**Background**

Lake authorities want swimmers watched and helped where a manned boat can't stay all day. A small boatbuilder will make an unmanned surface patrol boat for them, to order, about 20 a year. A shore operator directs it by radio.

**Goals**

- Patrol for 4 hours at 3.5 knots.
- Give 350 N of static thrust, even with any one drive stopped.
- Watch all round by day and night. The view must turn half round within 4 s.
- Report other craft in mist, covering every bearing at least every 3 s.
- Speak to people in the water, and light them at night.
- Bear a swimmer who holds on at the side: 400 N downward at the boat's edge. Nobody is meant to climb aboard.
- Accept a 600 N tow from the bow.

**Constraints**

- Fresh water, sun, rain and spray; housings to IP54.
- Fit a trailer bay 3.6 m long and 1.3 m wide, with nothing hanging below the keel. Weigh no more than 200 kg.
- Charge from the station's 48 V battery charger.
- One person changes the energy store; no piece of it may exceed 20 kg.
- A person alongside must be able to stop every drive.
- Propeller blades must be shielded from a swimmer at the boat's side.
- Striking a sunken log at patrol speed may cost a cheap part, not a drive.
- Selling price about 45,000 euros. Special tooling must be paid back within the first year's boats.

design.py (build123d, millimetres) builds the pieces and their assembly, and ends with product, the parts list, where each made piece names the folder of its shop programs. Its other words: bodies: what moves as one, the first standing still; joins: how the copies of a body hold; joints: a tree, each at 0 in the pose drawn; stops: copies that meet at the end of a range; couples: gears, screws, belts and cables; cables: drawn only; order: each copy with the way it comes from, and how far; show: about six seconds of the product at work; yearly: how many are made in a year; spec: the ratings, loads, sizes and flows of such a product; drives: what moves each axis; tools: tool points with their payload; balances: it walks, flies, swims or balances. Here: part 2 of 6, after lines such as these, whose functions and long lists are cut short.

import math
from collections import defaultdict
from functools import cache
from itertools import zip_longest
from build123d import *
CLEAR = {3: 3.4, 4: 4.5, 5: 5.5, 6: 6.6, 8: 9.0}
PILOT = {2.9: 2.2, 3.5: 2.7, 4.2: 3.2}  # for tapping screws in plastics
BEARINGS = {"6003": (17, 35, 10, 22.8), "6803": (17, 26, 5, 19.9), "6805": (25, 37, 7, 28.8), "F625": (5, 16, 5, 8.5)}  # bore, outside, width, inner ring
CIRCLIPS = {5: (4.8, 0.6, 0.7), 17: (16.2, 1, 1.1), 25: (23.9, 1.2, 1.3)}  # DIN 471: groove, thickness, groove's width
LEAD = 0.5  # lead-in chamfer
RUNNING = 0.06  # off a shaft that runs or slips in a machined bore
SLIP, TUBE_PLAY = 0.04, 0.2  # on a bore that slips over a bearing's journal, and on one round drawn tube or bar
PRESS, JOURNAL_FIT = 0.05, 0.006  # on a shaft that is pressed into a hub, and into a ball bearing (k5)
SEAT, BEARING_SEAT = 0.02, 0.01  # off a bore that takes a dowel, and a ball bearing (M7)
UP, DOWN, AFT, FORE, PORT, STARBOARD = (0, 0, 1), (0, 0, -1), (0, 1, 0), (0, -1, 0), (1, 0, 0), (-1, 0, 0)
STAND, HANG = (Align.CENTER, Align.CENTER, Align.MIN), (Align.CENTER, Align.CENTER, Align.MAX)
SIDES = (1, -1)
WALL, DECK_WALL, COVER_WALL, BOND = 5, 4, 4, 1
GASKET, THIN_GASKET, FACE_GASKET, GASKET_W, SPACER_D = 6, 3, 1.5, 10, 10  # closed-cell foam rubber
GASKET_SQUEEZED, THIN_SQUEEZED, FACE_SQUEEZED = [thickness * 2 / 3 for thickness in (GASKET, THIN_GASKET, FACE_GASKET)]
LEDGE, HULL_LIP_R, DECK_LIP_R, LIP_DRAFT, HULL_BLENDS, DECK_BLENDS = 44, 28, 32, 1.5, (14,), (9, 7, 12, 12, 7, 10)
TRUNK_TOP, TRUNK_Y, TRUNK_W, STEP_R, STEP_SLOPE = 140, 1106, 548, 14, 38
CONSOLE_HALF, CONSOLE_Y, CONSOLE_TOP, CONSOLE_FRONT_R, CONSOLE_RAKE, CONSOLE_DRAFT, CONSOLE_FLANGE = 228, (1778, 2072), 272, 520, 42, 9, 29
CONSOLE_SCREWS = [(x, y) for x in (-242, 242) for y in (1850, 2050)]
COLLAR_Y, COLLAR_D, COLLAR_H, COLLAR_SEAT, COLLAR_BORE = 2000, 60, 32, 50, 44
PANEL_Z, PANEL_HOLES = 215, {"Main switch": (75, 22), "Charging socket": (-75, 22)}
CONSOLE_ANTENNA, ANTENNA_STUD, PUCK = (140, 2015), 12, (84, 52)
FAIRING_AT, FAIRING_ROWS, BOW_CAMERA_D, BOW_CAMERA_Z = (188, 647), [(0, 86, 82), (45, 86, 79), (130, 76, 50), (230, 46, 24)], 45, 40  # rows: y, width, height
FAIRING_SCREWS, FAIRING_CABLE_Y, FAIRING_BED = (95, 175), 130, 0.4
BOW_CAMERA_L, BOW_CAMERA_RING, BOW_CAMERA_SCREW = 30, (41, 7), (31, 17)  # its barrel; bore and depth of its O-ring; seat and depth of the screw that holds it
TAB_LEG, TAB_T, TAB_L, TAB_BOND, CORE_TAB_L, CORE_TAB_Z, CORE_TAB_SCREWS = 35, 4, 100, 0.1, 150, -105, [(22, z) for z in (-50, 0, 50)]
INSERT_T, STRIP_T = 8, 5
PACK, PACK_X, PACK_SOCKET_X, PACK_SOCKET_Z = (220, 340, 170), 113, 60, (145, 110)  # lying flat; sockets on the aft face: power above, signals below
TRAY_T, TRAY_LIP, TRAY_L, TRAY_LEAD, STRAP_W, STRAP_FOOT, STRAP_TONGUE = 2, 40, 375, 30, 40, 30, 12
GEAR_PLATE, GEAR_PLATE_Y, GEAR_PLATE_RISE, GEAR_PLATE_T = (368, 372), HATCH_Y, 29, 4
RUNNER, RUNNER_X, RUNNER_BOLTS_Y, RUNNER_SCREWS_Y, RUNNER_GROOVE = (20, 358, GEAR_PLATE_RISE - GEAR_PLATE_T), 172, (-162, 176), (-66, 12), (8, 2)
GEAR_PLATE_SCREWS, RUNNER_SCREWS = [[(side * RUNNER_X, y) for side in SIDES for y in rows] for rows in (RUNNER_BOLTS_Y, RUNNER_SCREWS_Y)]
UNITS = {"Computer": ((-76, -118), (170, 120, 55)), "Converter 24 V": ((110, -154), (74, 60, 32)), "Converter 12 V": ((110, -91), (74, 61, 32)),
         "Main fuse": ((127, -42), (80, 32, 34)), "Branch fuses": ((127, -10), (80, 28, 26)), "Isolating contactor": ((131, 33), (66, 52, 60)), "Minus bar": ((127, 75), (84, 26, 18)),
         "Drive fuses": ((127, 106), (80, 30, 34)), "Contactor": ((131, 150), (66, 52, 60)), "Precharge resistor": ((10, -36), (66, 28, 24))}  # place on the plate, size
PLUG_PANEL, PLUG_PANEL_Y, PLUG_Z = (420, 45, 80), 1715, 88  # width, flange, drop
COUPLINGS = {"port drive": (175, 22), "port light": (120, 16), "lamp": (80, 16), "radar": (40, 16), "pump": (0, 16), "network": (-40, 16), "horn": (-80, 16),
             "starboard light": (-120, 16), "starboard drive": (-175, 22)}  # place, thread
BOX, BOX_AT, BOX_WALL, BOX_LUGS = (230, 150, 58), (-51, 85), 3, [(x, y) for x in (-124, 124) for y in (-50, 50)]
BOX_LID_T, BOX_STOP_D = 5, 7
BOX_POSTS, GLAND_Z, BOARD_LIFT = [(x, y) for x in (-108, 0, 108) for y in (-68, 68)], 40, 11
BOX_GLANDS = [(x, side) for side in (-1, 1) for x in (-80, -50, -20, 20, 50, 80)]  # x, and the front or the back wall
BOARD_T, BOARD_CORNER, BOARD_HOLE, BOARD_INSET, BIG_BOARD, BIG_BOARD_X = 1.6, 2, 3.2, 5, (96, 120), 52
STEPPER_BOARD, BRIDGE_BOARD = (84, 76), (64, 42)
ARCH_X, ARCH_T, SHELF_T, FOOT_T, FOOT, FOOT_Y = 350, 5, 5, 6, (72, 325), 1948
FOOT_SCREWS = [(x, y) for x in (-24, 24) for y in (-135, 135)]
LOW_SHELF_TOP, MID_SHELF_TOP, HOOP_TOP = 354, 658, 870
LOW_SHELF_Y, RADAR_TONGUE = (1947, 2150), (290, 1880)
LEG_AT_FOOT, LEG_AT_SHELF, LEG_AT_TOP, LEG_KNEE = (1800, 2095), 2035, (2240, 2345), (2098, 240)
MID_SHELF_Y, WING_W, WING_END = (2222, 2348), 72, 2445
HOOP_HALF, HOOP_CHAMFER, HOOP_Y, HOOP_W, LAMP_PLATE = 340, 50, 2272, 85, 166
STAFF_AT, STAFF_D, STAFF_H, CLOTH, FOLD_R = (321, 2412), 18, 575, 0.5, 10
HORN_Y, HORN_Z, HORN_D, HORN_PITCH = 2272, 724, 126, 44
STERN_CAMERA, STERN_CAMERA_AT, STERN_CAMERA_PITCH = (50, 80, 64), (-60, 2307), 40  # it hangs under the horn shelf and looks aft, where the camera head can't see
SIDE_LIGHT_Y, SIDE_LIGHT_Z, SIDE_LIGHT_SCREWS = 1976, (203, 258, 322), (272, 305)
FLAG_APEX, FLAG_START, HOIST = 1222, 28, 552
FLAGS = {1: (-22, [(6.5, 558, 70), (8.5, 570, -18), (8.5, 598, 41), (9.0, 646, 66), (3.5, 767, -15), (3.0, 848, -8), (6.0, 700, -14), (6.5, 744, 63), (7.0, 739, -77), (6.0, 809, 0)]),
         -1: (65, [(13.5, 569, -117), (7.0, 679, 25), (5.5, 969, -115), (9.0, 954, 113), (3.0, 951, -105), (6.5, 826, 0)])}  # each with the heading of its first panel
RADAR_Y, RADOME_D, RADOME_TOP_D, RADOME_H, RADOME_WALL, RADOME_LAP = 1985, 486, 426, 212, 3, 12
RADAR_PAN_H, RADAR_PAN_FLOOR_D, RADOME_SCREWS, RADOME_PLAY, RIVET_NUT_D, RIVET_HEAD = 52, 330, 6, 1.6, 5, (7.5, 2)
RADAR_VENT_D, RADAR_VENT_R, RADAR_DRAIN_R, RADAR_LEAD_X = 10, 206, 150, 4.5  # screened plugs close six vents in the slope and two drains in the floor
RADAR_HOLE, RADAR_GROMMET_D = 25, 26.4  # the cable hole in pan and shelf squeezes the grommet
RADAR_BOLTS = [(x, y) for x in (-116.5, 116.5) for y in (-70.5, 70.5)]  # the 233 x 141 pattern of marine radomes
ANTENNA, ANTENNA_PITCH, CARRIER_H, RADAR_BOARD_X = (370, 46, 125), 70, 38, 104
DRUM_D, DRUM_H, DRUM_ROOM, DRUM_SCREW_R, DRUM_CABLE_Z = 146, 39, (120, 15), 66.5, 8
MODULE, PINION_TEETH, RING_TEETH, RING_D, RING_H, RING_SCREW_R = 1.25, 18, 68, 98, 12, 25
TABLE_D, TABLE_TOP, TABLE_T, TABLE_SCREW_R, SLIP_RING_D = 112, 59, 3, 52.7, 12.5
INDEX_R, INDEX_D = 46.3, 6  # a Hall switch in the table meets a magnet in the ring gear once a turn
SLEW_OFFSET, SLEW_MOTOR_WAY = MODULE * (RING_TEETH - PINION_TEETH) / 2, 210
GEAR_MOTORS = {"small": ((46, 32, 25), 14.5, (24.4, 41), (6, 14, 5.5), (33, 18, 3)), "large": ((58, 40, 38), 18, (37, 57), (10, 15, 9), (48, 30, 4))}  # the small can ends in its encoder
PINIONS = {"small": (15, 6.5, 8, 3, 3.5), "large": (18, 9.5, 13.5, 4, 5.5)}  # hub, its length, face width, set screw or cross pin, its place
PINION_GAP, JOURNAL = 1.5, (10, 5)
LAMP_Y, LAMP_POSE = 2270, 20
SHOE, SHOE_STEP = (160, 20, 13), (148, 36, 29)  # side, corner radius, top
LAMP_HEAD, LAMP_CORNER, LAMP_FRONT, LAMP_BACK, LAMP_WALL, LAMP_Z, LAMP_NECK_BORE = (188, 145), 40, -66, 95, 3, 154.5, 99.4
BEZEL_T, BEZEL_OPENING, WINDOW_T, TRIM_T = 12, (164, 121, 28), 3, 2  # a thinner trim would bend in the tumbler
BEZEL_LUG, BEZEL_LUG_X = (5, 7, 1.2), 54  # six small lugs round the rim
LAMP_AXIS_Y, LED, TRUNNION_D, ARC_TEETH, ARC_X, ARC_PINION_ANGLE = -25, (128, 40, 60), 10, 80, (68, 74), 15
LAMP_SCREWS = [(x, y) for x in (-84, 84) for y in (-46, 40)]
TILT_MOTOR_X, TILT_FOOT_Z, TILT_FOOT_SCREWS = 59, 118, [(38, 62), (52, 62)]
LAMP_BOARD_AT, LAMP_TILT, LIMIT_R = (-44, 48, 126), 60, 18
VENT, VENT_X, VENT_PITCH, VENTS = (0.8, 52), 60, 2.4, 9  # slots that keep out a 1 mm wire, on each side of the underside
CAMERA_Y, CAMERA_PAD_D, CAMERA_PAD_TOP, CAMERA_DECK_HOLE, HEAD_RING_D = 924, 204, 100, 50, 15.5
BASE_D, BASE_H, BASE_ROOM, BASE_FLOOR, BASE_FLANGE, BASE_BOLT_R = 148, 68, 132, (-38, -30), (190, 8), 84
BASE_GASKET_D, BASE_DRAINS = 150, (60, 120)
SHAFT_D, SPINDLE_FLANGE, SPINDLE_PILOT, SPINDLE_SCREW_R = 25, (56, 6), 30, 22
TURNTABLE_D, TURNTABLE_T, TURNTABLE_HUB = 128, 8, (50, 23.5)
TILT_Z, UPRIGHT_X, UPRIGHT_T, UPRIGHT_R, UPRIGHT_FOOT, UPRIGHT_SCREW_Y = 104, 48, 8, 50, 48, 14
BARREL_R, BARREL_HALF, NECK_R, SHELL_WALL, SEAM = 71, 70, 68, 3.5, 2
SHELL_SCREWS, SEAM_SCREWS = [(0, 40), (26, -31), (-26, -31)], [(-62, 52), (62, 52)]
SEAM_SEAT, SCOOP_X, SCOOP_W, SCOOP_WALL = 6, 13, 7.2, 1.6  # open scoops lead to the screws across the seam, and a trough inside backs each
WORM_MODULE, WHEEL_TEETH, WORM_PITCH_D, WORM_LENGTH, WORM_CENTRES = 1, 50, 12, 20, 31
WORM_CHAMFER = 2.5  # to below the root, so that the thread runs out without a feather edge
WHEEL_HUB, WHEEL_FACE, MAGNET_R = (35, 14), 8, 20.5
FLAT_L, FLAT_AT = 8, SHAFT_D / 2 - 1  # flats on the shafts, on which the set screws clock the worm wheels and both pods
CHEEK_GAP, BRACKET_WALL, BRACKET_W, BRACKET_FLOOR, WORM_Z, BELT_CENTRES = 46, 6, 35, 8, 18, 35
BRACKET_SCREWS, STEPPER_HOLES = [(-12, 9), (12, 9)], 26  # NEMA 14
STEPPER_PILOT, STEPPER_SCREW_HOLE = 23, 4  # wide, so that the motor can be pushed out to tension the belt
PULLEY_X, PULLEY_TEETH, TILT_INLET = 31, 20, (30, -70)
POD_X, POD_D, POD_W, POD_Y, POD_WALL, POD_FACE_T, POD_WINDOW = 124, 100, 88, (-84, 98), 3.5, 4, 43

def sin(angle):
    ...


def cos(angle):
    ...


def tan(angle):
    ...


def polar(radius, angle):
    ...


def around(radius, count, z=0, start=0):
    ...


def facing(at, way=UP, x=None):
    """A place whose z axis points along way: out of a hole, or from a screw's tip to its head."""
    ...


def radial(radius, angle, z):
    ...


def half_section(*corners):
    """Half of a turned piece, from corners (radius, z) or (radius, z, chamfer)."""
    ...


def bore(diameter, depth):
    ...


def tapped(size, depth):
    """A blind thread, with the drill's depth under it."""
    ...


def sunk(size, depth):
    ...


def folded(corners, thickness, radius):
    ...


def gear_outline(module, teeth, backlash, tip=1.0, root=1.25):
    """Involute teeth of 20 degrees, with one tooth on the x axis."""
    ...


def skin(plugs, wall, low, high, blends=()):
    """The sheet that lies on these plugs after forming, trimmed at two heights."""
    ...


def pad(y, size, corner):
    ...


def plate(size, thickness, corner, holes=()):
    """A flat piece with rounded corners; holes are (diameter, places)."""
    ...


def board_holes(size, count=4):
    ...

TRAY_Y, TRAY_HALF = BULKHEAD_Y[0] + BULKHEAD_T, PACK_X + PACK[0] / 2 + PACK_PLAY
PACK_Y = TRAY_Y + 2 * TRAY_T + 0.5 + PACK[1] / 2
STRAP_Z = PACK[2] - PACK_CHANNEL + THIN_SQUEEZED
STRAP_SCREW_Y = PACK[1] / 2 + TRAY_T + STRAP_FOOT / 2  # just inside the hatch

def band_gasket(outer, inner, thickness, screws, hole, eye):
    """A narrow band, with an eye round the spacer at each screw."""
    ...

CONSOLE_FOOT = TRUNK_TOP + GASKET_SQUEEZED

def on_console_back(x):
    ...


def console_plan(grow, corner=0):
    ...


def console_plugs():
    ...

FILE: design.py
@cache
def make_console():
    with BuildPart() as console:
        add(skin(console_plugs(), COVER_WALL, CONSOLE_FOOT, CONSOLE_TOP + 10))
        with Locations(*[(x, y, CONSOLE_FOOT + COVER_WALL) for x, y in CONSOLE_SCREWS]):
            bore(CLEAR[5], COVER_WALL)
        for at, diameter in (((0, COLLAR_Y), COLLAR_SEAT), (CONSOLE_ANTENNA, ANTENNA_STUD + 0.5)):
            with Locations((*at, CONSOLE_TOP)):
                bore(diameter, COVER_WALL)
        for x, diameter in PANEL_HOLES.values():
            with Locations(on_console_back(x)):
                bore(diameter + 0.5, COVER_WALL)
    return console.part


@cache
def make_console_gasket():
    outer, inner = [Pos(0, 0, -CONSOLE_FOOT) * console_plan(grow, 4 + grow) for grow in (2 + GASKET_W, 2)]
    return band_gasket(outer, inner, GASKET, CONSOLE_SCREWS, SPACER_D, 2 * SPACER_D + 2)


@cache
def make_cable_collar():
    seat, inside = COLLAR_SEAT / 2 - 0.1, COLLAR_BORE / 2
    with BuildPart() as collar:
        revolve(half_section((inside, -8, LEAD), (seat, -8, LEAD), (seat, 0), (COLLAR_D / 2, 0), (COLLAR_D / 2, COLLAR_H, 2), (inside, COLLAR_H, 2)), Axis.Z)
    return collar.part


BOW_CAMERA_SEAT = facing((-BOW_CAMERA_SCREW[0], BOW_CAMERA_SCREW[1], BOW_CAMERA_Z), STARBOARD)


def fairing_body(wall):
    with BuildPart() as body:
        for y, width, height in FAIRING_ROWS:
            half, top = width / 2 - wall, height - wall
            rise = min(half, top * 0.7)
            with BuildSketch(Plane.XZ.offset(-min(max(y, wall), FAIRING_ROWS[-1][0] - wall))):
                with BuildLine():
                    Polyline((half, top - rise), (half + 2, -wall), (-half - 2, -wall), (-half, top - rise))
                    EllipticalCenterArc((0, top - rise), half, rise, start_angle=0, arc_size=180)
                make_face()
        loft()
    return body.part


@cache
def make_camera_fairing():
    with BuildPart() as fairing:
        add(fairing_body(0))
        add(fairing_body(3), mode=Mode.SUBTRACT)
        with Locations(facing((0, 1, BOW_CAMERA_Z), AFT)):
            Cylinder(BOW_CAMERA_D / 2 + 3, BOW_CAMERA_L + 2, align=STAND)
        with BuildPart():  # the boss of the camera's screw
            with Locations(facing((0, BOW_CAMERA_SCREW[1], BOW_CAMERA_Z), STARBOARD)):
                Cylinder(5.5, FAIRING_ROWS[0][1], align=STAND)
            add(fairing_body(1.5), mode=Mode.INTERSECT)
        with Locations(facing((0, 0, BOW_CAMERA_Z), FORE)):  # the camera goes in from the front, and stops on a shoulder
            bore(BOW_CAMERA_D + 0.2, BOW_CAMERA_L)
            bore(BOW_CAMERA_D - 6, BOW_CAMERA_L + 3)
            Cone(BOW_CAMERA_D / 2, BOW_CAMERA_D / 2 + 0.8, 1.5, align=HANG, mode=Mode.SUBTRACT)
        with Locations(BOW_CAMERA_SEAT):
            bore(CLEAR[3], 12)
            Cylinder(3.3, 20, align=STAND, mode=Mode.SUBTRACT)
        Box(200, 600, 2 * FAIRING_BED, mode=Mode.SUBTRACT)  # it stands on its posts, and its rim is bedded in sealant
        with BuildPart() as posts:
            with Locations(*[(0, y, 0) for y in FAIRING_SCREWS]):
                Cylinder(6, 80, align=STAND)
            add(fairing_body(1.5), mode=Mode.INTERSECT)
        with Locations(*[facing((0, y, 0), DOWN) for y in FAIRING_SCREWS]):
            bore(PILOT[4.2], 14)
    return fairing.part


# ================================================================ Battery bay and electrics
@cache
def make_battery_tray():
    half = TRAY_HALF + TRAY_T / 2
    with BuildPart() as tray:
        extrude(Plane.XZ * folded([(-half, TRAY_LIP), (-half, TRAY_T / 2), (half, TRAY_T / 2), (half, TRAY_LIP)], TRAY_T, TRAY_T), amount=TRAY_L, dir=AFT)
        chamfer(tray.edges().group_by(Axis.Z)[-1].group_by(Axis.Y)[-1], TRAY_LEAD)
        with Locations(*[(side * PACK_X, PACK_Y + STRAP_SCREW_Y - TRAY_Y, TRAY_T) for side in SIDES]):
            bore(CLEAR[5], TRAY_T)
    return tray.part


@cache
def make_battery_strap():
    """Its tongue goes into the bow bulkhead and its foot is screwed down under the hatch."""
    side, top, foot = PACK[1] / 2 + TRAY_T / 2, STRAP_Z + TRAY_T / 2, TRAY_T / 2
    corners = [(-side - STRAP_TONGUE, foot), (-side, foot), (-side, top), (side, top), (side, foot), (side + STRAP_FOOT, foot)]
    with BuildPart() as strap:
        extrude(Plane.YZ * folded(corners, TRAY_T, TRAY_T), amount=STRAP_W / 2, both=True)
        with Locations((0, STRAP_SCREW_Y, TRAY_T)):
            bore(CLEAR[5], TRAY_T)
    return strap.part


@cache
def make_strap_pad():
    return plate((STRAP_W, PACK[1] - 40), THIN_GASKET, 4)


def unit_screws(name):
    (x, y), size = UNITS[name]
    return [(x + k * (size[0] / 2 + 8), y) for k in SIDES]


GEAR_PLATE_THREADS = [at for name in UNITS for at in unit_screws(name)] + [(BOX_AT[0] + x, BOX_AT[1] + y) for x, y in BOX_LUGS]
RUNNER_GROOVES_Y = sorted(y for x, y in GEAR_PLATE_THREADS if abs(x) > RUNNER_X - RUNNER[0] / 2)  # under the tips of those screws


@cache
def make_gear_plate():
    return plate(GEAR_PLATE, GEAR_PLATE_T, 20, [(CLEAR[5], GEAR_PLATE_SCREWS), (CLEAR[4], RUNNER_SCREWS), (4, GEAR_PLATE_THREADS)])


@cache
def make_plate_runner():
    """It ends flush with the plate aft, and short of the battery tray forward."""
    with BuildPart() as runner:
        with Locations((0, (GEAR_PLATE[1] - RUNNER[1]) / 2, 0)):
            Box(*RUNNER)
        with Locations(*[(0, y, RUNNER[2] / 2) for y in RUNNER_GROOVES_Y]):
            Box(RUNNER[0], *RUNNER_GROOVE, align=HANG, mode=Mode.SUBTRACT)
        with Locations(*[(0, y, RUNNER[2] / 2) for y in RUNNER_BOLTS_Y]):
            bore(CLEAR[5], RUNNER[2])
        with Locations(*[(0, y, RUNNER[2] / 2) for y in RUNNER_SCREWS_Y]):
            bore(PILOT[4.2], 14)
    return runner.part


def coupling_place(name):
    return facing((COUPLINGS[name][0], PLUG_PANEL_Y, PLUG_Z), AFT, PORT)


@cache
def make_plug_panel():
    (width, flange, drop), top = PLUG_PANEL, TRUNK_TOP - DECK_WALL
    web = PLUG_PANEL_Y + TAB_T / 2
    with BuildPart() as panel:
        extrude(Plane.YZ * folded([(web, top - drop), (web, top - TAB_T / 2), (PLUG_PANEL_Y + flange, top - TAB_T / 2)], TAB_T, TAB_T), amount=width / 2, both=True)
        for name, (x, size) in COUPLINGS.items():
            with Locations(coupling_place(name) * Pos(0, 0, TAB_T)):
                bore(size + 0.5, TAB_T)
    return panel.part


def box_board_screws(side):
    return [(side * BIG_BOARD_X + x, y) for x, y in board_holes(BIG_BOARD)]


def gland_place(x, side):
    return facing((x, side * BOX[1] / 2, GLAND_Z), (0, side, 0), PORT)


@cache
def make_control_box():
    with BuildPart() as box:
        with BuildSketch():
            RectangleRounded(*BOX[:2], 7)
        extrude(amount=BOX[2])
        with BuildSketch(Plane.XY.offset(BOX_WALL)):
            RectangleRounded(BOX[0] - 2 * BOX_WALL, BOX[1] - 2 * BOX_WALL, 4)
            with Locations(*BOX_POSTS):
                Circle(5.5, mode=Mode.SUBTRACT)
        extrude(amount=BOX[2], mode=Mode.SUBTRACT)
        with BuildSketch(), Locations(*[(x - math.copysign(3, x), y) for x, y in BOX_LUGS]):
            RectangleRounded(22, 20, 6)
        extrude(amount=BOX_WALL)
        with Locations(*[(x, y, BOX_WALL) for x, y in BOX_LUGS]):
            bore(CLEAR[4], BOX_WALL)
        with Locations(*[(x, y, BOARD_LIFT) for side in SIDES for x, y in box_board_screws(side)]):
            Cylinder(3.5, BOARD_LIFT - 1, align=HANG)
            bore(PILOT[2.9], BOARD_LIFT - 1.5)
        with Locations(*[(x, y, BOX[2] + THIN_SQUEEZED) for x, y in BOX_POSTS]):
            Cylinder(BOX_STOP_D / 2, THIN_SQUEEZED, align=HANG)  # the lid stops on these
            bore(PILOT[3.5], 13)
        with Locations(*[gland_place(*gland) for gland in BOX_GLANDS]):
            bore(16.4, BOX_WALL)
    return box.part


@cache
def make_control_box_lid():
    return plate(BOX[:2], BOX_LID_T, 7, [(3.8, BOX_POSTS)])


@cache
def make_control_box_gasket():
    return band_gasket(pad(0, BOX[:2], 7), pad(0, (BOX[0] - 12, BOX[1] - 12), 2), THIN_GASKET, BOX_POSTS, BOX_STOP_D + 0.4, BOX_STOP_D + 6.6)


@cache
def make_control_board():
    return plate(BIG_BOARD, BOARD_T, BOARD_CORNER, [(BOARD_HOLE, board_holes(BIG_BOARD))])


@cache
def make_power_board():
    return plate(BIG_BOARD, BOARD_T, BOARD_CORNER, [(BOARD_HOLE, board_holes(BIG_BOARD))])


@cache
def make_stepper_board():
    return plate(STEPPER_BOARD, BOARD_T, BOARD_CORNER, [(BOARD_HOLE, board_holes(STEPPER_BOARD))])


@cache
def make_bridge_board():
    return plate(BRIDGE_BOARD, BOARD_T, BOARD_CORNER, [(BOARD_HOLE, board_holes(BRIDGE_BOARD, 2))])


# ================================================================ Arch and flags
@cache
def make_arch_side():
    """Its x is the boat's y, and its y the height."""
    foot, top = TRUNK_TOP + FOOT_T, MID_SHELF_TOP - SHELF_T
    with BuildPart() as side:
        with BuildSketch():
            Polygon((LEG_AT_FOOT[0], foot), (LEG_AT_FOOT[1], foot), (LEG_KNEE[0] - 14, LEG_KNEE[1] - 40), LEG_KNEE, (LEG_AT_TOP[1], top), (LEG_AT_TOP[0], top),
                    (LEG_AT_SHELF, LOW_SHELF_TOP + 3), (LOW_SHELF_Y[0] - 2, LOW_SHELF_TOP + 3), align=None)
            with Locations(*[(SIDE_LIGHT_Y, z) for z in SIDE_LIGHT_SCREWS]):
                Circle(CLEAR[4] / 2, mode=Mode.SUBTRACT)
            with Locations((SIDE_LIGHT_Y, sum(SIDE_LIGHT_SCREWS) / 2)):
                Circle(4, mode=Mode.SUBTRACT)  # for the light's cable
        extrude(amount=ARCH_T)
    return side.part


@cache
def make_arch_foot():
    return plate(FOOT, FOOT_T, 8, [(CLEAR[8], FOOT_SCREWS)])


@cache
def make_radar_shelf():
    with BuildPart() as shelf:
        with BuildSketch() as outline:
            with Locations((0, LOW_SHELF_Y[0])):
                Rectangle(2 * ARCH_X, LOW_SHELF_Y[1] - LOW_SHELF_Y[0], align=(Align.CENTER, Align.MIN))
            with Locations((0, RADAR_TONGUE[1])):
                RectangleRounded(RADAR_TONGUE[0], 150, 25, align=(Align.CENTER, Align.MIN))
            with Locations(*[(x, RADAR_Y + y) for x, y in RADAR_BOLTS]):
                Circle(CLEAR[8] / 2, mode=Mode.SUBTRACT)
            with Locations((0, RADAR_Y)):
                Circle(RADAR_HOLE / 2, mode=Mode.SUBTRACT)
            with Locations((0, RADAR_Y + RADAR_DRAIN_R)):  # under the pan's after drain
                Circle(8, mode=Mode.SUBTRACT)
        extrude(amount=SHELF_T)
    return shelf.part


@cache
def make_horn_shelf():
    half = ARCH_X + ARCH_T + 2
    rim = [(half, MID_SHELF_Y[0]), (half, WING_END), (half - WING_W, WING_END), (half - WING_W, MID_SHELF_Y[1])]
    with BuildPart() as shelf:
        with BuildSketch() as outline:
            Polygon(*rim, *[(-x, y) for x, y in rim[::-1]], align=None)
            fillet(outline.vertices(), 6)
            with Locations(*[(side * STAFF_AT[0], STAFF_AT[1]) for side in SIDES]):
                Circle(CLEAR[8] / 2, mode=Mode.SUBTRACT)
            with Locations(*[(STERN_CAMERA_AT[0], STERN_CAMERA_AT[1] + k * STERN_CAMERA_PITCH / 2) for k in SIDES]):
                Circle(CLEAR[4] / 2, mode=Mode.SUBTRACT)
            with Locations(*[(0, HORN_Y + k * HORN_PITCH / 2) for k in SIDES]):
                Circle(CLEAR[5] / 2, mode=Mode.SUBTRACT)
        extrude(amount=SHELF_T)
    return shelf.part


@cache
def make_hoop():
    half, top = HOOP_HALF - SHELF_T / 2, HOOP_TOP - MID_SHELF_TOP - SHELF_T / 2
    corners = [(half, 0), (half, top - HOOP_CHAMFER), (half - HOOP_CHAMFER, top)]
    with BuildPart() as hoop:
        extrude(Plane.XZ * folded(corners + [(-x, z) for x, z in corners[::-1]], SHELF_T, 6), amount=HOOP_W / 2, both=True)
        with BuildSketch(Plane.XY.offset(top - SHELF_T / 2)), Locations((0, LAMP_Y - HOOP_Y)):
            RectangleRounded(LAMP_PLATE, LAMP_PLATE, 22)
        extrude(amount=SHELF_T)
        with Locations(*[(x, y + LAMP_Y - HOOP_Y, top + SHELF_T / 2) for x, y, z in around(DRUM_SCREW_R, 4, start=45)]):
            bore(CLEAR[5], SHELF_T)
    return hoop.part


@cache
def make_flagstaff():
    with BuildPart() as staff:
        Cylinder(STAFF_D / 2, STAFF_H, align=STAND)
        with Locations(facing((0, 0, 0), DOWN)):
            tapped(8, 24)
    return staff.part


def rolled(inside, thickness, length, gap):
    """A strip rolled to a ring, with its seam at +x."""
    with BuildPart() as ring:
        with BuildSketch(Plane.XZ.rotated((0, 0, gap / 2))), Locations((inside / 2, 0)):
            Rectangle(thickness, length, align=(Align.MIN, Align.MIN))
        revolve(axis=Axis.Z, revolution_arc=360 - gap)
    return ring.part


SLEEVE = (STAFF_D + 0.1, CLOTH, STAFF_H - 8, 2)


@cache
def make_flag_sleeve():
    return rolled(*SLEEVE)


def flag(panels):
    """The hoist lies along x from the apex at the origin, and the first panel in the XY plane."""
    frame, near = Location(), HOIST
    with BuildPart() as cloth:
        for angle, far, fold in panels:
            with BuildSketch(Plane(frame)):
                Polygon((FLAG_START, 0), (near, 0), polar(far, angle), polar(FLAG_START, angle), align=None)
            extrude(amount=CLOTH / 2, both=True)
            frame, near = frame * Rot(0, 0, angle), far
            if fold:
                centre = Pos(0, 0, math.copysign(FOLD_R + CLOTH / 2, fold))
                with BuildSketch(Plane(frame * Rot(90, 0, 0))), Locations((FLAG_START, 0)):
                    Rectangle(far - FLAG_START, CLOTH, align=(Align.MIN, Align.CENTER))
                revolve(axis=Axis((0, 0, 0), (math.copysign(1, fold), 0, 0)).located(frame * centre), revolution_arc=abs(fold))
                frame = frame * centre * Rot(fold, 0, 0) * centre.inverse()
    return cloth.part


@cache
def make_port_flag():
    return flag(FLAGS[1][1])


@cache
def make_starboard_flag():
    return flag(FLAGS[-1][1])


# ================================================================ Slewing base of radar and searchlight
def gear_motor_holes(size):
    """In the motor's own frame: shaft along z, can toward -x."""
    box, end, can, shaft, (along, across, thread) = GEAR_MOTORS[size]
    return [(end - box[0] / 2 + a * along / 2, b * across / 2, 0) for a in SIDES for b in SIDES]


def motor_place(at, way, can_way):
    return facing(at, way, [-v for v in can_way])


SLEW_MOTOR = motor_place((0, SLEW_OFFSET, TABLE_TOP), DOWN, (*polar(1, SLEW_MOTOR_WAY), 0))
DRUM_BEARINGS = (DRUM_ROOM[1], DRUM_H - BEARINGS["6803"][2])
INDEX_MAGNET = Pos(*polar(INDEX_R, 180 + 180 / RING_TEETH), RING_H)  # behind a tooth


@cache
def make_drum():
    """Its bearings are pressed in, and trapped between its shoulders and those of the table."""
    seat, width, room = (BEARINGS["6803"][1] - 2 * SEAT) / 2, BEARINGS["6803"][2], DRUM_ROOM[0] / 2
    low, high = DRUM_BEARINGS
    with BuildPart() as drum:
        revolve(half_section((room, 0, LEAD), (DRUM_D / 2, 0, LEAD), (DRUM_D / 2, DRUM_H, 2), (seat, DRUM_H, LEAD), (seat, high), (seat - 1.5, high),
                             (seat - 1.5, low + width), (seat, low + width), (seat, low, LEAD), (room, low)), Axis.Z)
        with Locations(*[facing(at, DOWN) for at in around(DRUM_SCREW_R, 4, start=45)]):
            tapped(5, 15)
        with Locations(*around(RING_SCREW_R, 3, DRUM_H)):
            tapped(3, 9)
        with Locations(radial(DRUM_D / 2, 0, DRUM_CABLE_Z)):
            bore(9, 15)
    return drum.part


@cache
def make_ring_gear():
    with BuildPart() as gear:
        Cylinder(RING_D / 2, RING_H, align=STAND)
        extrude(Pos(0, 0, RING_H) * gear_outline(MODULE, RING_TEETH, -0.3, tip=1.25, root=0.75), amount=RING_H - 3, dir=DOWN, mode=Mode.SUBTRACT)
        with Locations((0, 0, 3)):
            bore(BEARINGS["6803"][1] - 3, 3)
            with Locations(*around(RING_SCREW_R, 3)):
                sunk(3, 3)
        with Locations(INDEX_MAGNET):
            bore(3.1, 2)
    return gear.part


@cache
def make_slewing_table():
    shaft, (groove, clip, width) = (BEARINGS["6803"][0] + JOURNAL_FIT) / 2, CIRCLIPS[17]
    low, under, inside = DRUM_BEARINGS[0], TABLE_TOP - TABLE_T, SLIP_RING_D / 2
    with BuildPart() as table:
        revolve(half_section((inside, low - 4, LEAD), (shaft, low - 4, LEAD), (shaft, low - width), (groove / 2, low - width), (groove / 2, low), (shaft, low), (shaft, DRUM_H),
                             (shaft + 1.3, DRUM_H), (shaft + 1.3, under - 3), (shaft + 4.3, under), (TABLE_D / 2, under, 0.3), (TABLE_D / 2, TABLE_TOP), (inside, TABLE_TOP, LEAD)), Axis.Z)
        with Locations((0, SLEW_OFFSET, TABLE_TOP)):
            bore(PINIONS["small"][0] + 1, TABLE_T)
        with Locations((INDEX_R, 0, TABLE_TOP)):
            bore(INDEX_D + 0.1, TABLE_T)
        with Locations(*[(SLEW_MOTOR * Pos(at)).position for at in gear_motor_holes("small")], *around(TABLE_SCREW_R, 4, TABLE_TOP, 45)):
            bore(CLEAR[3], TABLE_T)
    return table.part


def pinion(size, backlash=0.1):
    (hub, length, face, screw, screw_z), shaft = PINIONS[size], GEAR_MOTORS[size][3]
    with BuildPart() as gear:
        revolve(half_section((0, 0), (hub / 2, 0, LEAD), (hub / 2, length), (0, length)), Axis.Z)
        extrude(Pos(0, 0, length) * gear_outline(MODULE, PINION_TEETH, backlash), amount=face, dir=UP)
        if size == "large":  # its far end runs in the pan
            end = length + face + JOURNAL[1]
            revolve(half_section((0, length + face), (JOURNAL[0] / 2, length + face), (JOURNAL[0] / 2, end, LEAD), (0, end)), Axis.Z)
        with Locations(facing((0, 0, 0), DOWN)):
            bore(shaft[0], shaft[1] + 1.5)
        with Locations(radial(hub / 2, 0, screw_z)):
            bore(screw - SEAT, hub) if size == "large" else bore(screw, hub / 2)
    return gear.part


@cache
def make_small_pinion():
    return pinion("small")


@cache
def make_steering_pinion():
    return pinion("large")


# ================================================================ Radar; heights count from the pan's underside
RADOME_LIP_R = RADOME_D / 2 - RADOME_WALL


def pan_lip(z):
    """The inner radius of the pan's lip."""
    return RADOME_LIP_R - RADOME_WALL - RADOME_PLAY + (2 * (z - RADAR_PAN_H) - 3 * RADOME_LAP) * tan(LIP_DRAFT)


PAN_SLOPE = (RADAR_PAN_FLOOR_D / 2, RADOME_WALL), (pan_lip(RADAR_PAN_H + RADOME_LAP) - 7, RADAR_PAN_H - 24)


def radar_vent_places():
    """On the pan's outside: the vents, then the drains."""
    (r0, z0), (r1, z1) = PAN_SLOPE
    rise = (z1 - z0) / (r1 - r0)
    vents = [facing((*polar(RADAR_VENT_R, angle), z0 + (RADAR_VENT_R - r0) * rise), (*polar(rise, angle), -1)) * Pos(0, 0, RADOME_WALL) for angle in range(0, 360, 60)]
    return vents + [facing((0, side * RADAR_DRAIN_R, 0), DOWN) for side in SIDES]

@cache
def radar_pan_plugs():
    """The two lips lean opposite ways; foam tape seals the gap between them, and the heads of six rivet nuts set its squeeze."""
    rim = RADAR_PAN_H + RADOME_LAP
    with BuildPart() as plug:
        with BuildSketch(Plane.XZ) as half:
            Polygon((0, RADOME_WALL), *PAN_SLOPE, *[(pan_lip(z), z) for z in (RADAR_PAN_H - 2, rim + LEDGE)], (0, rim + LEDGE), align=None)
            fillet(half.vertices().filter_by(lambda v: v.X > 1 and v.Y < RADAR_PAN_H), 12)
        revolve(axis=Axis.Z)
    return (plug.part,)


@cache
def radome_plugs():
    lip = lambda z: (RADOME_LIP_R - z * tan(LIP_DRAFT), z)
    with BuildPart() as plug:
        with BuildSketch(Plane.XZ) as half:
            top = RADOME_H - RADOME_WALL
            Polygon((0, -LEDGE), lip(-LEDGE), lip(RADOME_LAP + 1), (RADOME_TOP_D / 2 - RADOME_WALL, top), (0, top), align=None)
            fillet(half.vertices().filter_by(lambda v: v.X > 1 and v.Y > 0), 12)
        revolve(axis=Axis.Z)
    return (plug.part,)


def radome_screw_places(radius, z):
    return [facing((*polar(radius, angle), z), (*polar(1, angle), tan(LIP_DRAFT))) for angle in range(30, 360, 360 // RADOME_SCREWS)]


@cache
def make_radar_pan():
    with BuildPart() as pan:
        add(skin(radar_pan_plugs(), RADOME_WALL, -5, RADAR_PAN_H + RADOME_LAP))
        with Locations(*[(x, y, RADOME_WALL) for x, y in RADAR_BOLTS]):
            bore(CLEAR[8], RADOME_WALL)
        with Locations((0, 0, RADOME_WALL)):
            bore(RADAR_HOLE, RADOME_WALL)
        with Locations(*radar_vent_places()):
            bore(RADAR_VENT_D, RADOME_WALL + 1)
        with Locations(*radome_screw_places(RADOME_LIP_R, RADAR_PAN_H + RADOME_LAP / 2)):
            bore(RIVET_NUT_D, RADOME_WALL + 4)
    return pan.part


@cache
def make_radome():
    with BuildPart() as dome:
        add(skin(radome_plugs(), RADOME_WALL, 0, RADOME_H + 5))
        with Locations(*radome_screw_places(RADOME_D / 2, RADOME_LAP / 2)):
            bore(CLEAR[3], RADOME_WALL + 1)
    return dome.part


RADAR_BOARD_SCREWS = [(RADAR_BOARD_X - y, x) for x, y in board_holes(BRIDGE_BOARD, 2)]


@cache
def make_radar_chassis():
    with BuildPart() as chassis:
        add(plate((2 * RADAR_BOLTS[-1][0] + 26, 2 * RADAR_BOLTS[-1][1] + 26), INSERT_T, 13, [(8, RADAR_BOLTS), (90, [(0, 0)]), (3, RADAR_BOARD_SCREWS)]))
        with Locations(*[facing(at, DOWN) for at in around(DRUM_SCREW_R, 4, start=45)]):
            sunk(5, INSERT_T)
    return chassis.part


@cache
def make_antenna_carrier():
    legs = around(TABLE_SCREW_R, 4, start=45)
    with BuildPart() as carrier:
        with BuildSketch(Plane.XY.offset(CARRIER_H)):
            RectangleRounded(*[2 * legs[0][0] + 12] * 2, 6)
            Circle(12, mode=Mode.SUBTRACT)
            with Locations(*[(k * ANTENNA_PITCH / 2, 0) for k in SIDES]):
                Circle(CLEAR[4] / 2, mode=Mode.SUBTRACT)
        extrude(amount=-5)
        with Locations(*legs):
            Cylinder(4.5, CARRIER_H - 1, align=STAND)
        with Locations(*[facing(at, DOWN) for at in legs]):
            bore(PILOT[2.9], 12)
    return carrier.part


# ================================================================ Searchlight; it shines toward -y
LAMP_TABLE_Z = SHOE_STEP[2] + TABLE_TOP - TABLE_T  # the head hangs under the table's rim
LAMP_FLOOR = LAMP_Z - LAMP_HEAD[1] / 2
ARC_CENTRES = MODULE * (ARC_TEETH + PINION_TEETH) / 2
TILT_PINION_AT = (LAMP_AXIS_Y + ARC_CENTRES * cos(ARC_PINION_ANGLE), LAMP_Z + ARC_CENTRES * sin(ARC_PINION_ANGLE))
TILT_MOTOR = motor_place((TILT_MOTOR_X, *TILT_PINION_AT), PORT, DOWN)
LIMIT_MAGNET = facing((-ARC_X[0], *polar(LIMIT_R, -LAMP_TILT - 90)), STARBOARD)  # in the cradle; it meets the Hall switch at one end of the tilt, where the encoder's count starts
LIMIT_LUG = Pos(-ARC_X[0] - 9.5, LAMP_AXIS_Y, LAMP_Z - LIMIT_R - 6)
LAMP_BOARD_SCREWS = [(LAMP_BOARD_AT[0] + x, LAMP_BOARD_AT[1] + y) for x, y in board_holes(BRIDGE_BOARD, 2)]


@cache
def make_lamp_shoe():
    with BuildPart() as shoe:
        for side, corner, top in (SHOE, SHOE_STEP):
            with BuildSketch():
                RectangleRounded(side, side, corner)
            extrude(amount=top)
        fillet(shoe.faces().sort_by(Axis.Z)[-1].outer_wire().edges(), 1)
        with BuildSketch():
            Circle(DRUM_ROOM[0] / 2 - 3)
        extrude(amount=SHOE_STEP[2], mode=Mode.SUBTRACT)
        with Locations(*around(DRUM_SCREW_R, 4, SHOE_STEP[2], 45)):
            bore(CLEAR[5], SHOE_STEP[2])
    return shoe.part


def lamp_outline(y, inset):
    with BuildSketch(Plane.XZ.offset(-y)) as outline, Locations((0, LAMP_Z)):
        RectangleRounded(LAMP_HEAD[0] - 2 * inset, LAMP_HEAD[1] - 2 * inset, LAMP_CORNER - inset)
    return outline.sketch.face()


def lamp_body(inset):
    with BuildPart() as body:
        extrude(lamp_outline(LAMP_FRONT, inset), amount=LAMP_BACK - LAMP_FRONT - inset, dir=AFT)
        fillet(body.faces().sort_by(Axis.Y)[-1].edges(), LAMP_CORNER - 4 - inset)
    return body.part


def lamp_seam(thickness):
    """The wall's section where the shells meet: a U that is open toward the bezel."""
    with BuildPart() as band:
        for inset, mode in ((0, Mode.ADD), (LAMP_WALL, Mode.SUBTRACT)):
            with BuildSketch() as outline:
                with Locations((0, LAMP_FRONT)):
                    Rectangle(LAMP_HEAD[0] - 2 * inset, LAMP_BACK - LAMP_FRONT - inset, align=(Align.CENTER, Align.MIN))
                fillet(outline.vertices().group_by(Axis.Y)[-1], LAMP_CORNER - 4 - inset)
            extrude(amount=thickness, mode=mode)
    return band.part


@cache
def make_lamp_gasket():
    return lamp_seam(FACE_GASKET)


def lamp_shell(keep):
    inner_side, rebate = LAMP_HEAD[0] / 2 - LAMP_WALL, Pos(0, 0, LAMP_Z) * lamp_seam(FACE_SQUEEZED)
    with BuildPart() as shell:
        add(lamp_body(0))
        add(lamp_body(LAMP_WALL), mode=Mode.SUBTRACT)
        extrude(lamp_outline(LAMP_FRONT, LAMP_WALL - 1), amount=2, dir=AFT)  # the rib that the bezel hooks behind
        extrude(lamp_outline(LAMP_FRONT, LAMP_WALL + 2), amount=2, dir=AFT, mode=Mode.SUBTRACT)
        for side in SIDES:
            with Locations(facing((side * (inner_side + 1), LAMP_AXIS_Y, LAMP_Z), (-side, 0, 0))):
                Cylinder(TRUNNION_D / 2 + 4, inner_side + 1 - ARC_X[1] - 3.3, align=STAND)
        with Locations(facing((0, LAMP_AXIS_Y, LAMP_Z), PORT)):
            Cylinder(TRUNNION_D / 2 + 0.2, 2 * inner_side - 2, mode=Mode.SUBTRACT)
        for x, y in LAMP_SCREWS:
            with Locations((x + math.copysign(1.5, x), y, LAMP_Z)):
                Box(14, 11, 36)
        if keep == Keep.TOP:
            with Locations(*[facing((x, y, LAMP_Z), DOWN) for x, y in LAMP_SCREWS]):
                bore(PILOT[3.5], 14)
            add(rebate, mode=Mode.SUBTRACT)  # the bosses meet, and set the gasket's squeeze
        else:
            with BuildPart():  # posts for the tilt motor and the board
                for places, top in ((TILT_FOOT_SCREWS, TILT_FOOT_Z), (LAMP_BOARD_SCREWS, LAMP_BOARD_AT[2])):
                    with Locations(*[(x, y, top) for x, y in places]):
                        Cylinder(4, top - LAMP_FLOOR, align=HANG)
                        bore(PILOT[2.9], 11)
                add(lamp_body(1), mode=Mode.INTERSECT)
            with Locations(LIMIT_LUG):
                Box(inner_side + 1 + LIMIT_LUG.position.X, 10, LIMIT_R - 1, align=(Align.MAX, Align.CENTER, Align.MIN))
            with Locations(*[(side * (VENT_X + k * VENT_PITCH), -8, LAMP_FLOOR) for side in SIDES for k in range(VENTS)]):
                Box(*VENT, 16, align=STAND, mode=Mode.SUBTRACT)
            with Locations((0, 0, LAMP_TABLE_Z)):
                Cylinder(TABLE_D / 2, LAMP_TABLE_Z - SHOE_STEP[2] - DRUM_H - 1, align=HANG)
                bore(LAMP_NECK_BORE, 30)
                Cylinder(TABLE_D / 2 + 0.3, 8, align=STAND, mode=Mode.SUBTRACT)
                with Locations(*around(TABLE_SCREW_R, 4, start=45)):
                    bore(PILOT[2.9], 11)
            with Locations(*[(x, y, LAMP_Z) for x, y in LAMP_SCREWS]):
                bore(3.8, 6)
                with Locations((0, 0, -6)):
                    bore(7.6, LAMP_HEAD[1])
        split(bisect_by=Plane.XY.offset(LAMP_Z), keep=keep)
    return shell.part


@cache
def make_lamp_lower_shell():
    return lamp_shell(Keep.BOTTOM)


@cache
def make_lamp_upper_shell():
    return lamp_shell(Keep.TOP)


def lamp_window_outline(y, grow):
    with BuildSketch(Plane.XZ.offset(-y)) as outline, Locations((0, LAMP_Z)):
        RectangleRounded(BEZEL_OPENING[0] + 2 * grow, BEZEL_OPENING[1] + 2 * grow, BEZEL_OPENING[2] + grow)
    return outline.sketch.face()


@cache
def make_lamp_bezel():
    front = LAMP_FRONT - BEZEL_T
    with BuildPart() as bezel:
        extrude(lamp_outline(front, 0), amount=BEZEL_T, dir=AFT)
        fillet(bezel.faces().sort_by(Axis.Y)[0].edges(), 4)
        (width, length, proud), y = BEZEL_LUG, LAMP_FRONT - BEZEL_LUG[1] / 2
        with Locations(*[(side * BEZEL_LUG_X, y, LAMP_Z + k * LAMP_HEAD[1] / 2) for side in SIDES for k in SIDES]):
            Box(width, length, 2 * proud)
        with Locations(*[(side * LAMP_HEAD[0] / 2, y, LAMP_Z) for side in SIDES]):
            Box(2 * proud, length, width)
        extrude(lamp_outline(LAMP_FRONT, LAMP_WALL + 2.3), amount=2.2, dir=AFT)
        extrude(lamp_outline(LAMP_FRONT + 2.2, LAMP_WALL + 0.3), amount=2, dir=AFT)
        extrude(lamp_window_outline(front, 0), amount=30, dir=AFT, mode=Mode.SUBTRACT)
        extrude(lamp_window_outline(front, 3), amount=WINDOW_T, dir=AFT, mode=Mode.SUBTRACT)
    return bezel.part


@cache
def make_lamp_window():
    return plate((BEZEL_OPENING[0] + 5.4, BEZEL_OPENING[1] + 5.4), WINDOW_T, BEZEL_OPENING[2] + 2.7)


@cache
def make_lamp_trim():
    with BuildPart() as trim:
        with BuildSketch():
            RectangleRounded(BEZEL_OPENING[0] + 14, BEZEL_OPENING[1] + 14, BEZEL_OPENING[2] + 7)
            RectangleRounded(BEZEL_OPENING[0] + 4, BEZEL_OPENING[1] + 4, BEZEL_OPENING[2] + 2, mode=Mode.SUBTRACT)
        extrude(amount=TRIM_T)
    return trim.part


@cache
def make_lamp_cradle():
    """About its tilt axis. The lamp lies in its pocket, and the toothed arc stands at its port end."""
    reach, front = LAMP_HEAD[0] / 2 - LAMP_WALL - 3, -LED[1] / 2 - 1
    with BuildPart() as cradle:
        with BuildSketch(Plane.YZ.offset(ARC_X[0])):
            add(gear_outline(MODULE, ARC_TEETH, 0.3), rotation=ARC_PINION_ANGLE)
            Polygon((0, 0), *[polar(120, ARC_PINION_ANGLE + a) for a in (-69.75, 0, 69.75)], align=None, mode=Mode.INTERSECT)
            Circle(16)
        extrude(amount=ARC_X[1] - ARC_X[0])
        with BuildSketch(Plane.YZ) as side:
            with Locations((front, 0)):
                Rectangle(LED[1] + 4, LED[2] + 6, align=(Align.MIN, Align.CENTER))
            fillet(side.vertices().group_by(Axis.X)[-1], 6)
        extrude(amount=ARC_X[0], both=True)
        with Locations(facing((0, 0, 0), PORT)):
            Cylinder(TRUNNION_D / 2, 2 * reach)
            Cylinder(TRUNNION_D / 2 + 3, 2 * ARC_X[1] + 6)
        with Locations((0, front, 0)):
            Box(LED[0] + 0.6, LED[1] + 1, LED[2] + 0.6, align=(Align.CENTER, Align.MIN, Align.CENTER), mode=Mode.SUBTRACT)
        with Locations(*[facing((k * 52, LED[1] / 2 + 3, 0), AFT) for k in SIDES]):
            bore(CLEAR[4], 3)
        with Locations((0, LED[1] / 2, 0)):
            Box(84, 10, 40, mode=Mode.SUBTRACT)  # air for the lamp's fins, and its lead
        with Locations(LIMIT_MAGNET):
            bore(3.1, 2)
    return cradle.part


@cache
def make_tilt_motor_bracket():
    y, z = TILT_PINION_AT
    end = TILT_FOOT_SCREWS[0][1] + 5
    with BuildPart() as bracket:
        with BuildSketch(Plane.YZ.offset(TILT_MOTOR_X)):
            Polygon((y - 14, z - 32), (y + 6, TILT_FOOT_Z), (end, TILT_FOOT_Z), (end, TILT_FOOT_Z + 14), (y + 16, z + 14), (y - 14, z + 14), align=None)
        extrude(amount=TABLE_T)
        with Locations((TILT_MOTOR_X + 1, end, TILT_FOOT_Z)):
            Box(TILT_MOTOR_X + 6 - TILT_FOOT_SCREWS[0][0], 14, 4, align=(Align.MAX, Align.MAX, Align.MIN))
        with Locations(*[(x, y, TILT_FOOT_Z + 4) for x, y in TILT_FOOT_SCREWS]):
            bore(3.2, 4)
        with Locations(TILT_MOTOR * Pos(0, 0, TABLE_T)):
            bore(PINIONS["small"][0] + 1, TABLE_T)
            with Locations(*gear_motor_holes("small")):
                bore(CLEAR[3], TABLE_T)
    return bracket.part


# ================================================================ Camera head; it looks toward -y
PAN_BEARINGS = (-15, TURNTABLE_T - BEARINGS["6805"][2])
WHEEL_TOP = TURNTABLE_T + WHEEL_HUB[1] + WHEEL_FACE
PAN_DRIVE = Pos(0, WORM_CENTRES, TURNTABLE_T)
TILT_DRIVE = facing((-UPRIGHT_X, -WORM_CENTRES, TILT_Z), PORT, UP)
WORM_LEAD = math.pi * WORM_MODULE
WORM_ANGLE = math.degrees(math.atan(WORM_MODULE / WORM_PITCH_D))
WORM_SHOULDER = CHEEK_GAP / 2 + BRACKET_WALL + 1 - BEARINGS["F625"][2]
POD_INNER = POD_X - POD_W / 2
POD_HUB_T = POD_INNER - BARREL_HALF - 0.5
SPINDLE_FLAT, TILT_FLATS = TURNTABLE_T + WHEEL_HUB[1] / 2, (WHEEL_HUB[1] / 2 - UPRIGHT_X, *[side * (POD_INNER - POD_HUB_T / 2) for side in SIDES])
SHELL_SCREW_PLACES = [(y, TILT_Z + z) for y, z in SHELL_SCREWS]


@cache
def make_camera_base():
    room, (low, high), pilot = BASE_ROOM / 2, BASE_FLOOR, SPINDLE_PILOT / 2
    flange_top, rebate = BASE_FLANGE[1] - BASE_H, BASE_GASKET_D / 2 + 0.5
    with BuildPart() as base:
        revolve(half_section((room, THIN_SQUEEZED - BASE_H), (rebate, THIN_SQUEEZED - BASE_H), (rebate, -BASE_H), (BASE_FLANGE[0] / 2, -BASE_H, LEAD), (BASE_FLANGE[0] / 2, flange_top, 1), (BASE_D / 2, flange_top), (BASE_D / 2, 0, 1),
                             (room, 0, LEAD), (room, high), (pilot, high, LEAD), (pilot, low, LEAD), (room, low)), Axis.Z)
        with Locations(*around(BASE_BOLT_R, 4, flange_top, 45)):
            bore(CLEAR[8], BASE_FLANGE[1])
        with Locations(*around(SPINDLE_SCREW_R, 4, high)):
            bore(CLEAR[4], high - low)
        with Locations(*[(x, y, high) for x, y in board_holes(STEPPER_BOARD)]):
            bore(3, high - low)
        with Locations(*[radial(BASE_D / 2, angle, high + 2.5) for angle in BASE_DRAINS]):  # rain that passes the skirt leaves here
            bore(4, BASE_D / 2 - room + 1)
    return base.part


@cache
def make_camera_base_gasket():
    with BuildPart() as gasket:
        with BuildSketch():
            Circle(BASE_GASKET_D / 2)
            Circle(BASE_ROOM / 2, mode=Mode.SUBTRACT)
        extrude(amount=THIN_GASKET)
    return gasket.part


def shaft_flats(angle, heights):
    """What the cutter takes away."""
    return [Rot(0, 0, angle) * Pos(FLAT_AT, -SHAFT_D / 2, z - FLAT_L / 2) * Solid.make_box(SHAFT_D / 2 - FLAT_AT + 1, SHAFT_D, FLAT_L) for z in heights]


@cache
def make_camera_spindle():
    shaft, inside, floor = (SHAFT_D + JOURNAL_FIT) / 2, HEAD_RING_D / 2, BASE_FLOOR[1]
    groove, clip, width = CIRCLIPS[25]
    pilot, flange, top = (SPINDLE_PILOT - RUNNING) / 2, SPINDLE_FLANGE[0] / 2, floor + SPINDLE_FLANGE[1]
    with BuildPart() as spindle:
        revolve(half_section((inside, floor - 6, LEAD), (pilot, floor - 6, LEAD), (pilot, floor), (flange, floor, LEAD), (flange, top, LEAD), (14, top), (14, PAN_BEARINGS[0], 0.8),
                             (shaft, PAN_BEARINGS[0]), (shaft, WHEEL_TOP), (groove / 2, WHEEL_TOP), (groove / 2, WHEEL_TOP + width), (shaft, WHEEL_TOP + width),
                             (shaft, WHEEL_TOP + 4, LEAD), (inside, WHEEL_TOP + 4, LEAD)), Axis.Z)
        with Locations(*around(SPINDLE_SCREW_R, 4, top)):
            bore(4, SPINDLE_FLANGE[1])
        add(shaft_flats(-90, [SPINDLE_FLAT]), mode=Mode.SUBTRACT)
    return spindle.part


def turntable_screws():
    return [(side * (UPRIGHT_X + UPRIGHT_T / 2), k * UPRIGHT_SCREW_Y) for side in SIDES for k in SIDES], [(x, WORM_CENTRES + y) for x, y in BRACKET_SCREWS]


@cache
def make_camera_turntable():
    seat, width = (BEARINGS["6805"][1] - BEARING_SEAT) / 2, BEARINGS["6805"][2]
    (low, high), hub, foot = PAN_BEARINGS, TURNTABLE_HUB[0] / 2, -TURNTABLE_HUB[1]
    with BuildPart() as table:
        revolve(half_section((20, foot, LEAD), (hub, foot, LEAD), (hub, 0), (TURNTABLE_D / 2, 0, LEAD), (TURNTABLE_D / 2, TURNTABLE_T, LEAD), (seat, TURNTABLE_T, LEAD), (seat, high),
                             (seat - 2, high), (seat - 2, low + width), (seat, low + width), (seat, foot + 7, LEAD), (20, foot + 7)), Axis.Z)
        with Locations(*[(x, y, TURNTABLE_T) for places in turntable_screws() for x, y in places]):
            bore(CLEAR[4], TURNTABLE_T)
    return table.part


@cache
def make_upright():
    """About the tilt axis: its x is the head's y, its y is up, and its z points outboard."""
    foot, seat = TURNTABLE_T - TILT_Z, BEARINGS["6805"]
    with BuildPart() as upright:
        with BuildSketch() as outline:
            Circle(UPRIGHT_R)
            with Locations((0, foot)):
                Rectangle(UPRIGHT_FOOT, -foot, align=(Align.CENTER, Align.MIN))
            fillet(outline.vertices().filter_by(lambda v: foot + 1 < v.Y < -1), 10)
            with Locations(*[(k * (WORM_CENTRES + y), x) for k in SIDES for x, y in BRACKET_SCREWS]):
                Circle(CLEAR[4] / 2, mode=Mode.SUBTRACT)
            with Locations(*SHELL_SCREWS):
                Circle(2, mode=Mode.SUBTRACT)
        extrude(amount=UPRIGHT_T)
        with Locations((0, 0, UPRIGHT_T)):
            bore(seat[1] - 4, UPRIGHT_T)
            bore(seat[1] - BEARING_SEAT, seat[2] - 1)
        with Locations(*[facing((k * UPRIGHT_SCREW_Y, foot, UPRIGHT_T / 2), FORE) for k in SIDES]):
            tapped(4, 11)
    return upright.part


TILT_BEARING_END = UPRIGHT_X + UPRIGHT_T + 1


@cache
def make_tilt_shaft():
    shaft, inside, end = (SHAFT_D + JOURNAL_FIT) / 2, SLIP_RING_D / 2, POD_INNER + 3
    groove, clip, width = CIRCLIPS[25]
    half = [(shaft, TILT_BEARING_END), (groove / 2, TILT_BEARING_END), (groove / 2, TILT_BEARING_END + width), (shaft, TILT_BEARING_END + width), (shaft, end, 1), (inside, end, LEAD)]
    with BuildPart() as tube:
        revolve(half_section(*half, *[(r, -z, *c) for r, z, *c in half[::-1]]), Axis.Z)
        with Locations(radial(shaft, TILT_INLET[1], TILT_INLET[0])):  # the cameras' cables come in here
            bore(10, shaft)
        add(shaft_flats(0, TILT_FLATS), mode=Mode.SUBTRACT)
    return tube.part


def worm_wheel_blank():
    (hub, length), tip, inside = WHEEL_HUB, WORM_MODULE * (WHEEL_TEETH / 2 + 1), (SHAFT_D + SLIP) / 2
    with BuildPart() as blank:
        revolve(half_section((inside, 0, LEAD), (14, 0), (14, 2), (hub / 2, 2, LEAD), (hub / 2, length), (tip, length), (tip, length + WHEEL_FACE), (inside, length + WHEEL_FACE)), Axis.Z)
    return blank.part


@cache
def make_worm_wheel():
    hub, length = WHEEL_HUB
    twist = math.degrees(WHEEL_FACE * tan(WORM_ANGLE) / (WORM_MODULE * WHEEL_TEETH / 2))
    teeth = gear_outline(WORM_MODULE, WHEEL_TEETH, 0.1)
    with BuildPart() as wheel:
        add(worm_wheel_blank())
        split(bisect_by=Plane.XY.offset(length), keep=Keep.BOTTOM)
        loft([Pos(0, 0, length) * Rot(0, 0, -twist / 2) * teeth, Pos(0, 0, length + WHEEL_FACE) * Rot(0, 0, twist / 2) * teeth], ruled=True)
        with Locations((0, 0, length + WHEEL_FACE)):
            bore(SHAFT_D + SLIP, WHEEL_FACE)
        with Locations(radial(hub / 2, 180, length / 2)):
            bore(5, hub / 2)
        with Locations(facing((-MAGNET_R, 0, length), DOWN)):
            bore(3.1, 2)
    return wheel.part


def worm_blank():
    tip, shaft = WORM_PITCH_D / 2 + WORM_MODULE, BEARINGS["F625"][0] / 2
    groove, clip, width = CIRCLIPS[5]
    clip_z = WORM_SHOULDER + BEARINGS["F625"][2]
    half = [(tip, WORM_LENGTH / 2, WORM_CHAMFER), (4, WORM_LENGTH / 2), (4, WORM_SHOULDER), (shaft, WORM_SHOULDER), (shaft, clip_z), (groove / 2, clip_z), (groove / 2, clip_z + width), (shaft, clip_z + width)]
    with BuildPart() as blank:
        revolve(half_section((0, -clip_z - 2.5), (shaft, -clip_z - 2.5, 0.3), *[(r, -z, *c) for r, z, *c in half[::-1]], *half, (shaft, PULLEY_X + 15, 0.3), (0, PULLEY_X + 15)).rotate(Axis.Z, 90), Axis.Z)
    return blank.part


@cache
def make_worm():
    """One start, right-handed, on its own shaft."""
    beyond, root = WORM_PITCH_D / 2 + 1.3 * WORM_MODULE, WORM_PITCH_D / 2 - 1.25 * WORM_MODULE
    gap = lambda r: WORM_LEAD / 4 + (r - WORM_PITCH_D / 2) * tan(20)
    flanks = Face(Wire.make_polygon([(root, 0, -gap(root)), (beyond, 0, -gap(beyond)), (beyond, 0, gap(beyond)), (root, 0, gap(root))]))
    turn = sweep(flanks, Edge.make_helix(WORM_LEAD, WORM_LEAD, WORM_PITCH_D / 2), is_frenet=True)
    with BuildPart() as worm:
        add(worm_blank())
        for k in range(-4, 4):
            add(Pos(0, 0, k * WORM_LEAD) * turn, mode=Mode.SUBTRACT)
    return worm.part


def worm_bracket_outline():
    inside, outside = CHEEK_GAP / 2, CHEEK_GAP / 2 + BRACKET_WALL
    top, short = WORM_Z + BELT_CENTRES + BRACKET_W / 2, WORM_Z + 12
    with BuildSketch() as side:
        Polygon((-outside, 0), (outside, 0), (outside, top), (inside, top), (inside, BRACKET_FLOOR), (-inside, BRACKET_FLOOR), (-inside, short), (-outside, short), align=None)
        fillet(side.vertices().filter_by(lambda v: abs(v.Y - BRACKET_FLOOR) < 0.1), 6.5)
    return side.face()


@cache
def make_worm_bracket():
    """The worm lies along x, the wheel toward -y, and the stepper stands over the worm on the tall cheek."""
    outside, motor_z = CHEEK_GAP / 2 + BRACKET_WALL, WORM_Z + BELT_CENTRES
    with BuildPart() as bracket:
        extrude(Plane.XZ * worm_bracket_outline(), amount=BRACKET_W / 2, both=True)
        with Locations(facing((outside, 0, WORM_Z), PORT)):
            bore(BEARINGS["F625"][1] - BEARING_SEAT, 2 * outside)
        with Locations(facing((outside, 0, motor_z), PORT, AFT)):
            bore(STEPPER_PILOT, BRACKET_WALL)  # for the NEMA 14's 22 mm pilot
            with GridLocations(STEPPER_HOLES, STEPPER_HOLES, 2, 2):
                bore(STEPPER_SCREW_HOLE, BRACKET_WALL)
        with Locations(*[(x, y, BRACKET_FLOOR) for x, y in BRACKET_SCREWS]):
            bore(4, BRACKET_FLOOR)
        with Locations((0, -WORM_CENTRES, 0)):  # room for the wheel's hub
            Cylinder(WHEEL_HUB[0] / 2 + 1, BRACKET_FLOOR, align=STAND, mode=Mode.SUBTRACT)
    return bracket.part


def head_body(inset):
    with BuildPart() as body:
        with Locations(facing((0, 0, TILT_Z), PORT, DOWN)):
            Cylinder(BARREL_R - inset, 2 * (BARREL_HALF - inset))
        fillet(body.edges().filter_by(GeomType.CIRCLE), 9 - inset)
        with Locations((0, 0, 1)):
            Cylinder(NECK_R - inset, TILT_Z - 1, align=STAND, rotation=(0, 0, 90))
        if not inset:
            fillet(body.edges().filter_by(GeomType.BSPLINE), 14)
    return body.part


def scoop_sections(x, width):
    """One round each screw across the seam, running outward through the wall."""
    with BuildSketch(Plane.YZ.offset(x)) as sections:
        for y, z in SEAM_SCREWS:
            SlotCenterPoint((math.copysign(BARREL_R, y), z), (y, z), width)
    return sections.sketch


def head_room():
    with BuildPart() as room:
        add(head_body(SHELL_WALL))
        extrude(scoop_sections(-BARREL_HALF, SCOOP_W + 2 * SCOOP_WALL), amount=2 * BARREL_HALF, dir=PORT, mode=Mode.SUBTRACT)
    return room.part


def camera_shell(side):
    end, boss_end = BARREL_HALF, UPRIGHT_X + UPRIGHT_T
    with BuildPart() as shell:
        add(head_body(0))
        revolve(half_section((0, 1), (BASE_D / 2, 1), (BASE_D / 2, 6), (NECK_R + 2, 10), (NECK_R - 0.5, 22), (0, 22)).rotate(Axis.Z, 90), Axis.Z)  # the skirt
        with BuildSketch(Plane.XY.offset(TILT_Z + BARREL_R + 1.5)):  # the raised crown
            RectangleRounded(84, 44, 10)
        extrude(amount=-6)
        add(head_room(), mode=Mode.SUBTRACT)
        with Locations(facing((side * (end - 1), 0, TILT_Z), (-side, 0, 0))):
            Cylinder(24, 8.5, align=STAND)  # the seal's seat
        with Locations(*[facing((side * (end - 1), y, z), (-side, 0, 0)) for y, z in SHELL_SCREW_PLACES]):
            Cylinder(5, end - 1 - boss_end, align=STAND)
        with Locations(facing((side * end, 0, TILT_Z), (side, 0, 0))):
            bore(40, 7.3)
            bore(30, 12)
        with Locations(*[facing((side * end, y, z), (side, 0, 0)) for y, z in SHELL_SCREW_PLACES]):
            bore(CLEAR[4], end - boss_end)
        extrude(scoop_sections(SEAM_SEAT if side > 0 else -SCOOP_X, SCOOP_W), amount=end, dir=(side, 0, 0), mode=Mode.SUBTRACT)
        with Locations(*[facing((side * end, y, z), (side, 0, 0)) for y, z in SEAM_SCREWS]):
            bore(3.8 if side > 0 else PILOT[3.5], end)
        split(bisect_by=Plane.YZ.offset(side * SEAM / 2), keep=Keep.TOP if side > 0 else Keep.BOTTOM)
    return shell.part


@cache
def make_camera_port_shell():
    return camera_shell(1)


@cache
def make_camera_starboard_shell():
    return camera_shell(-1)
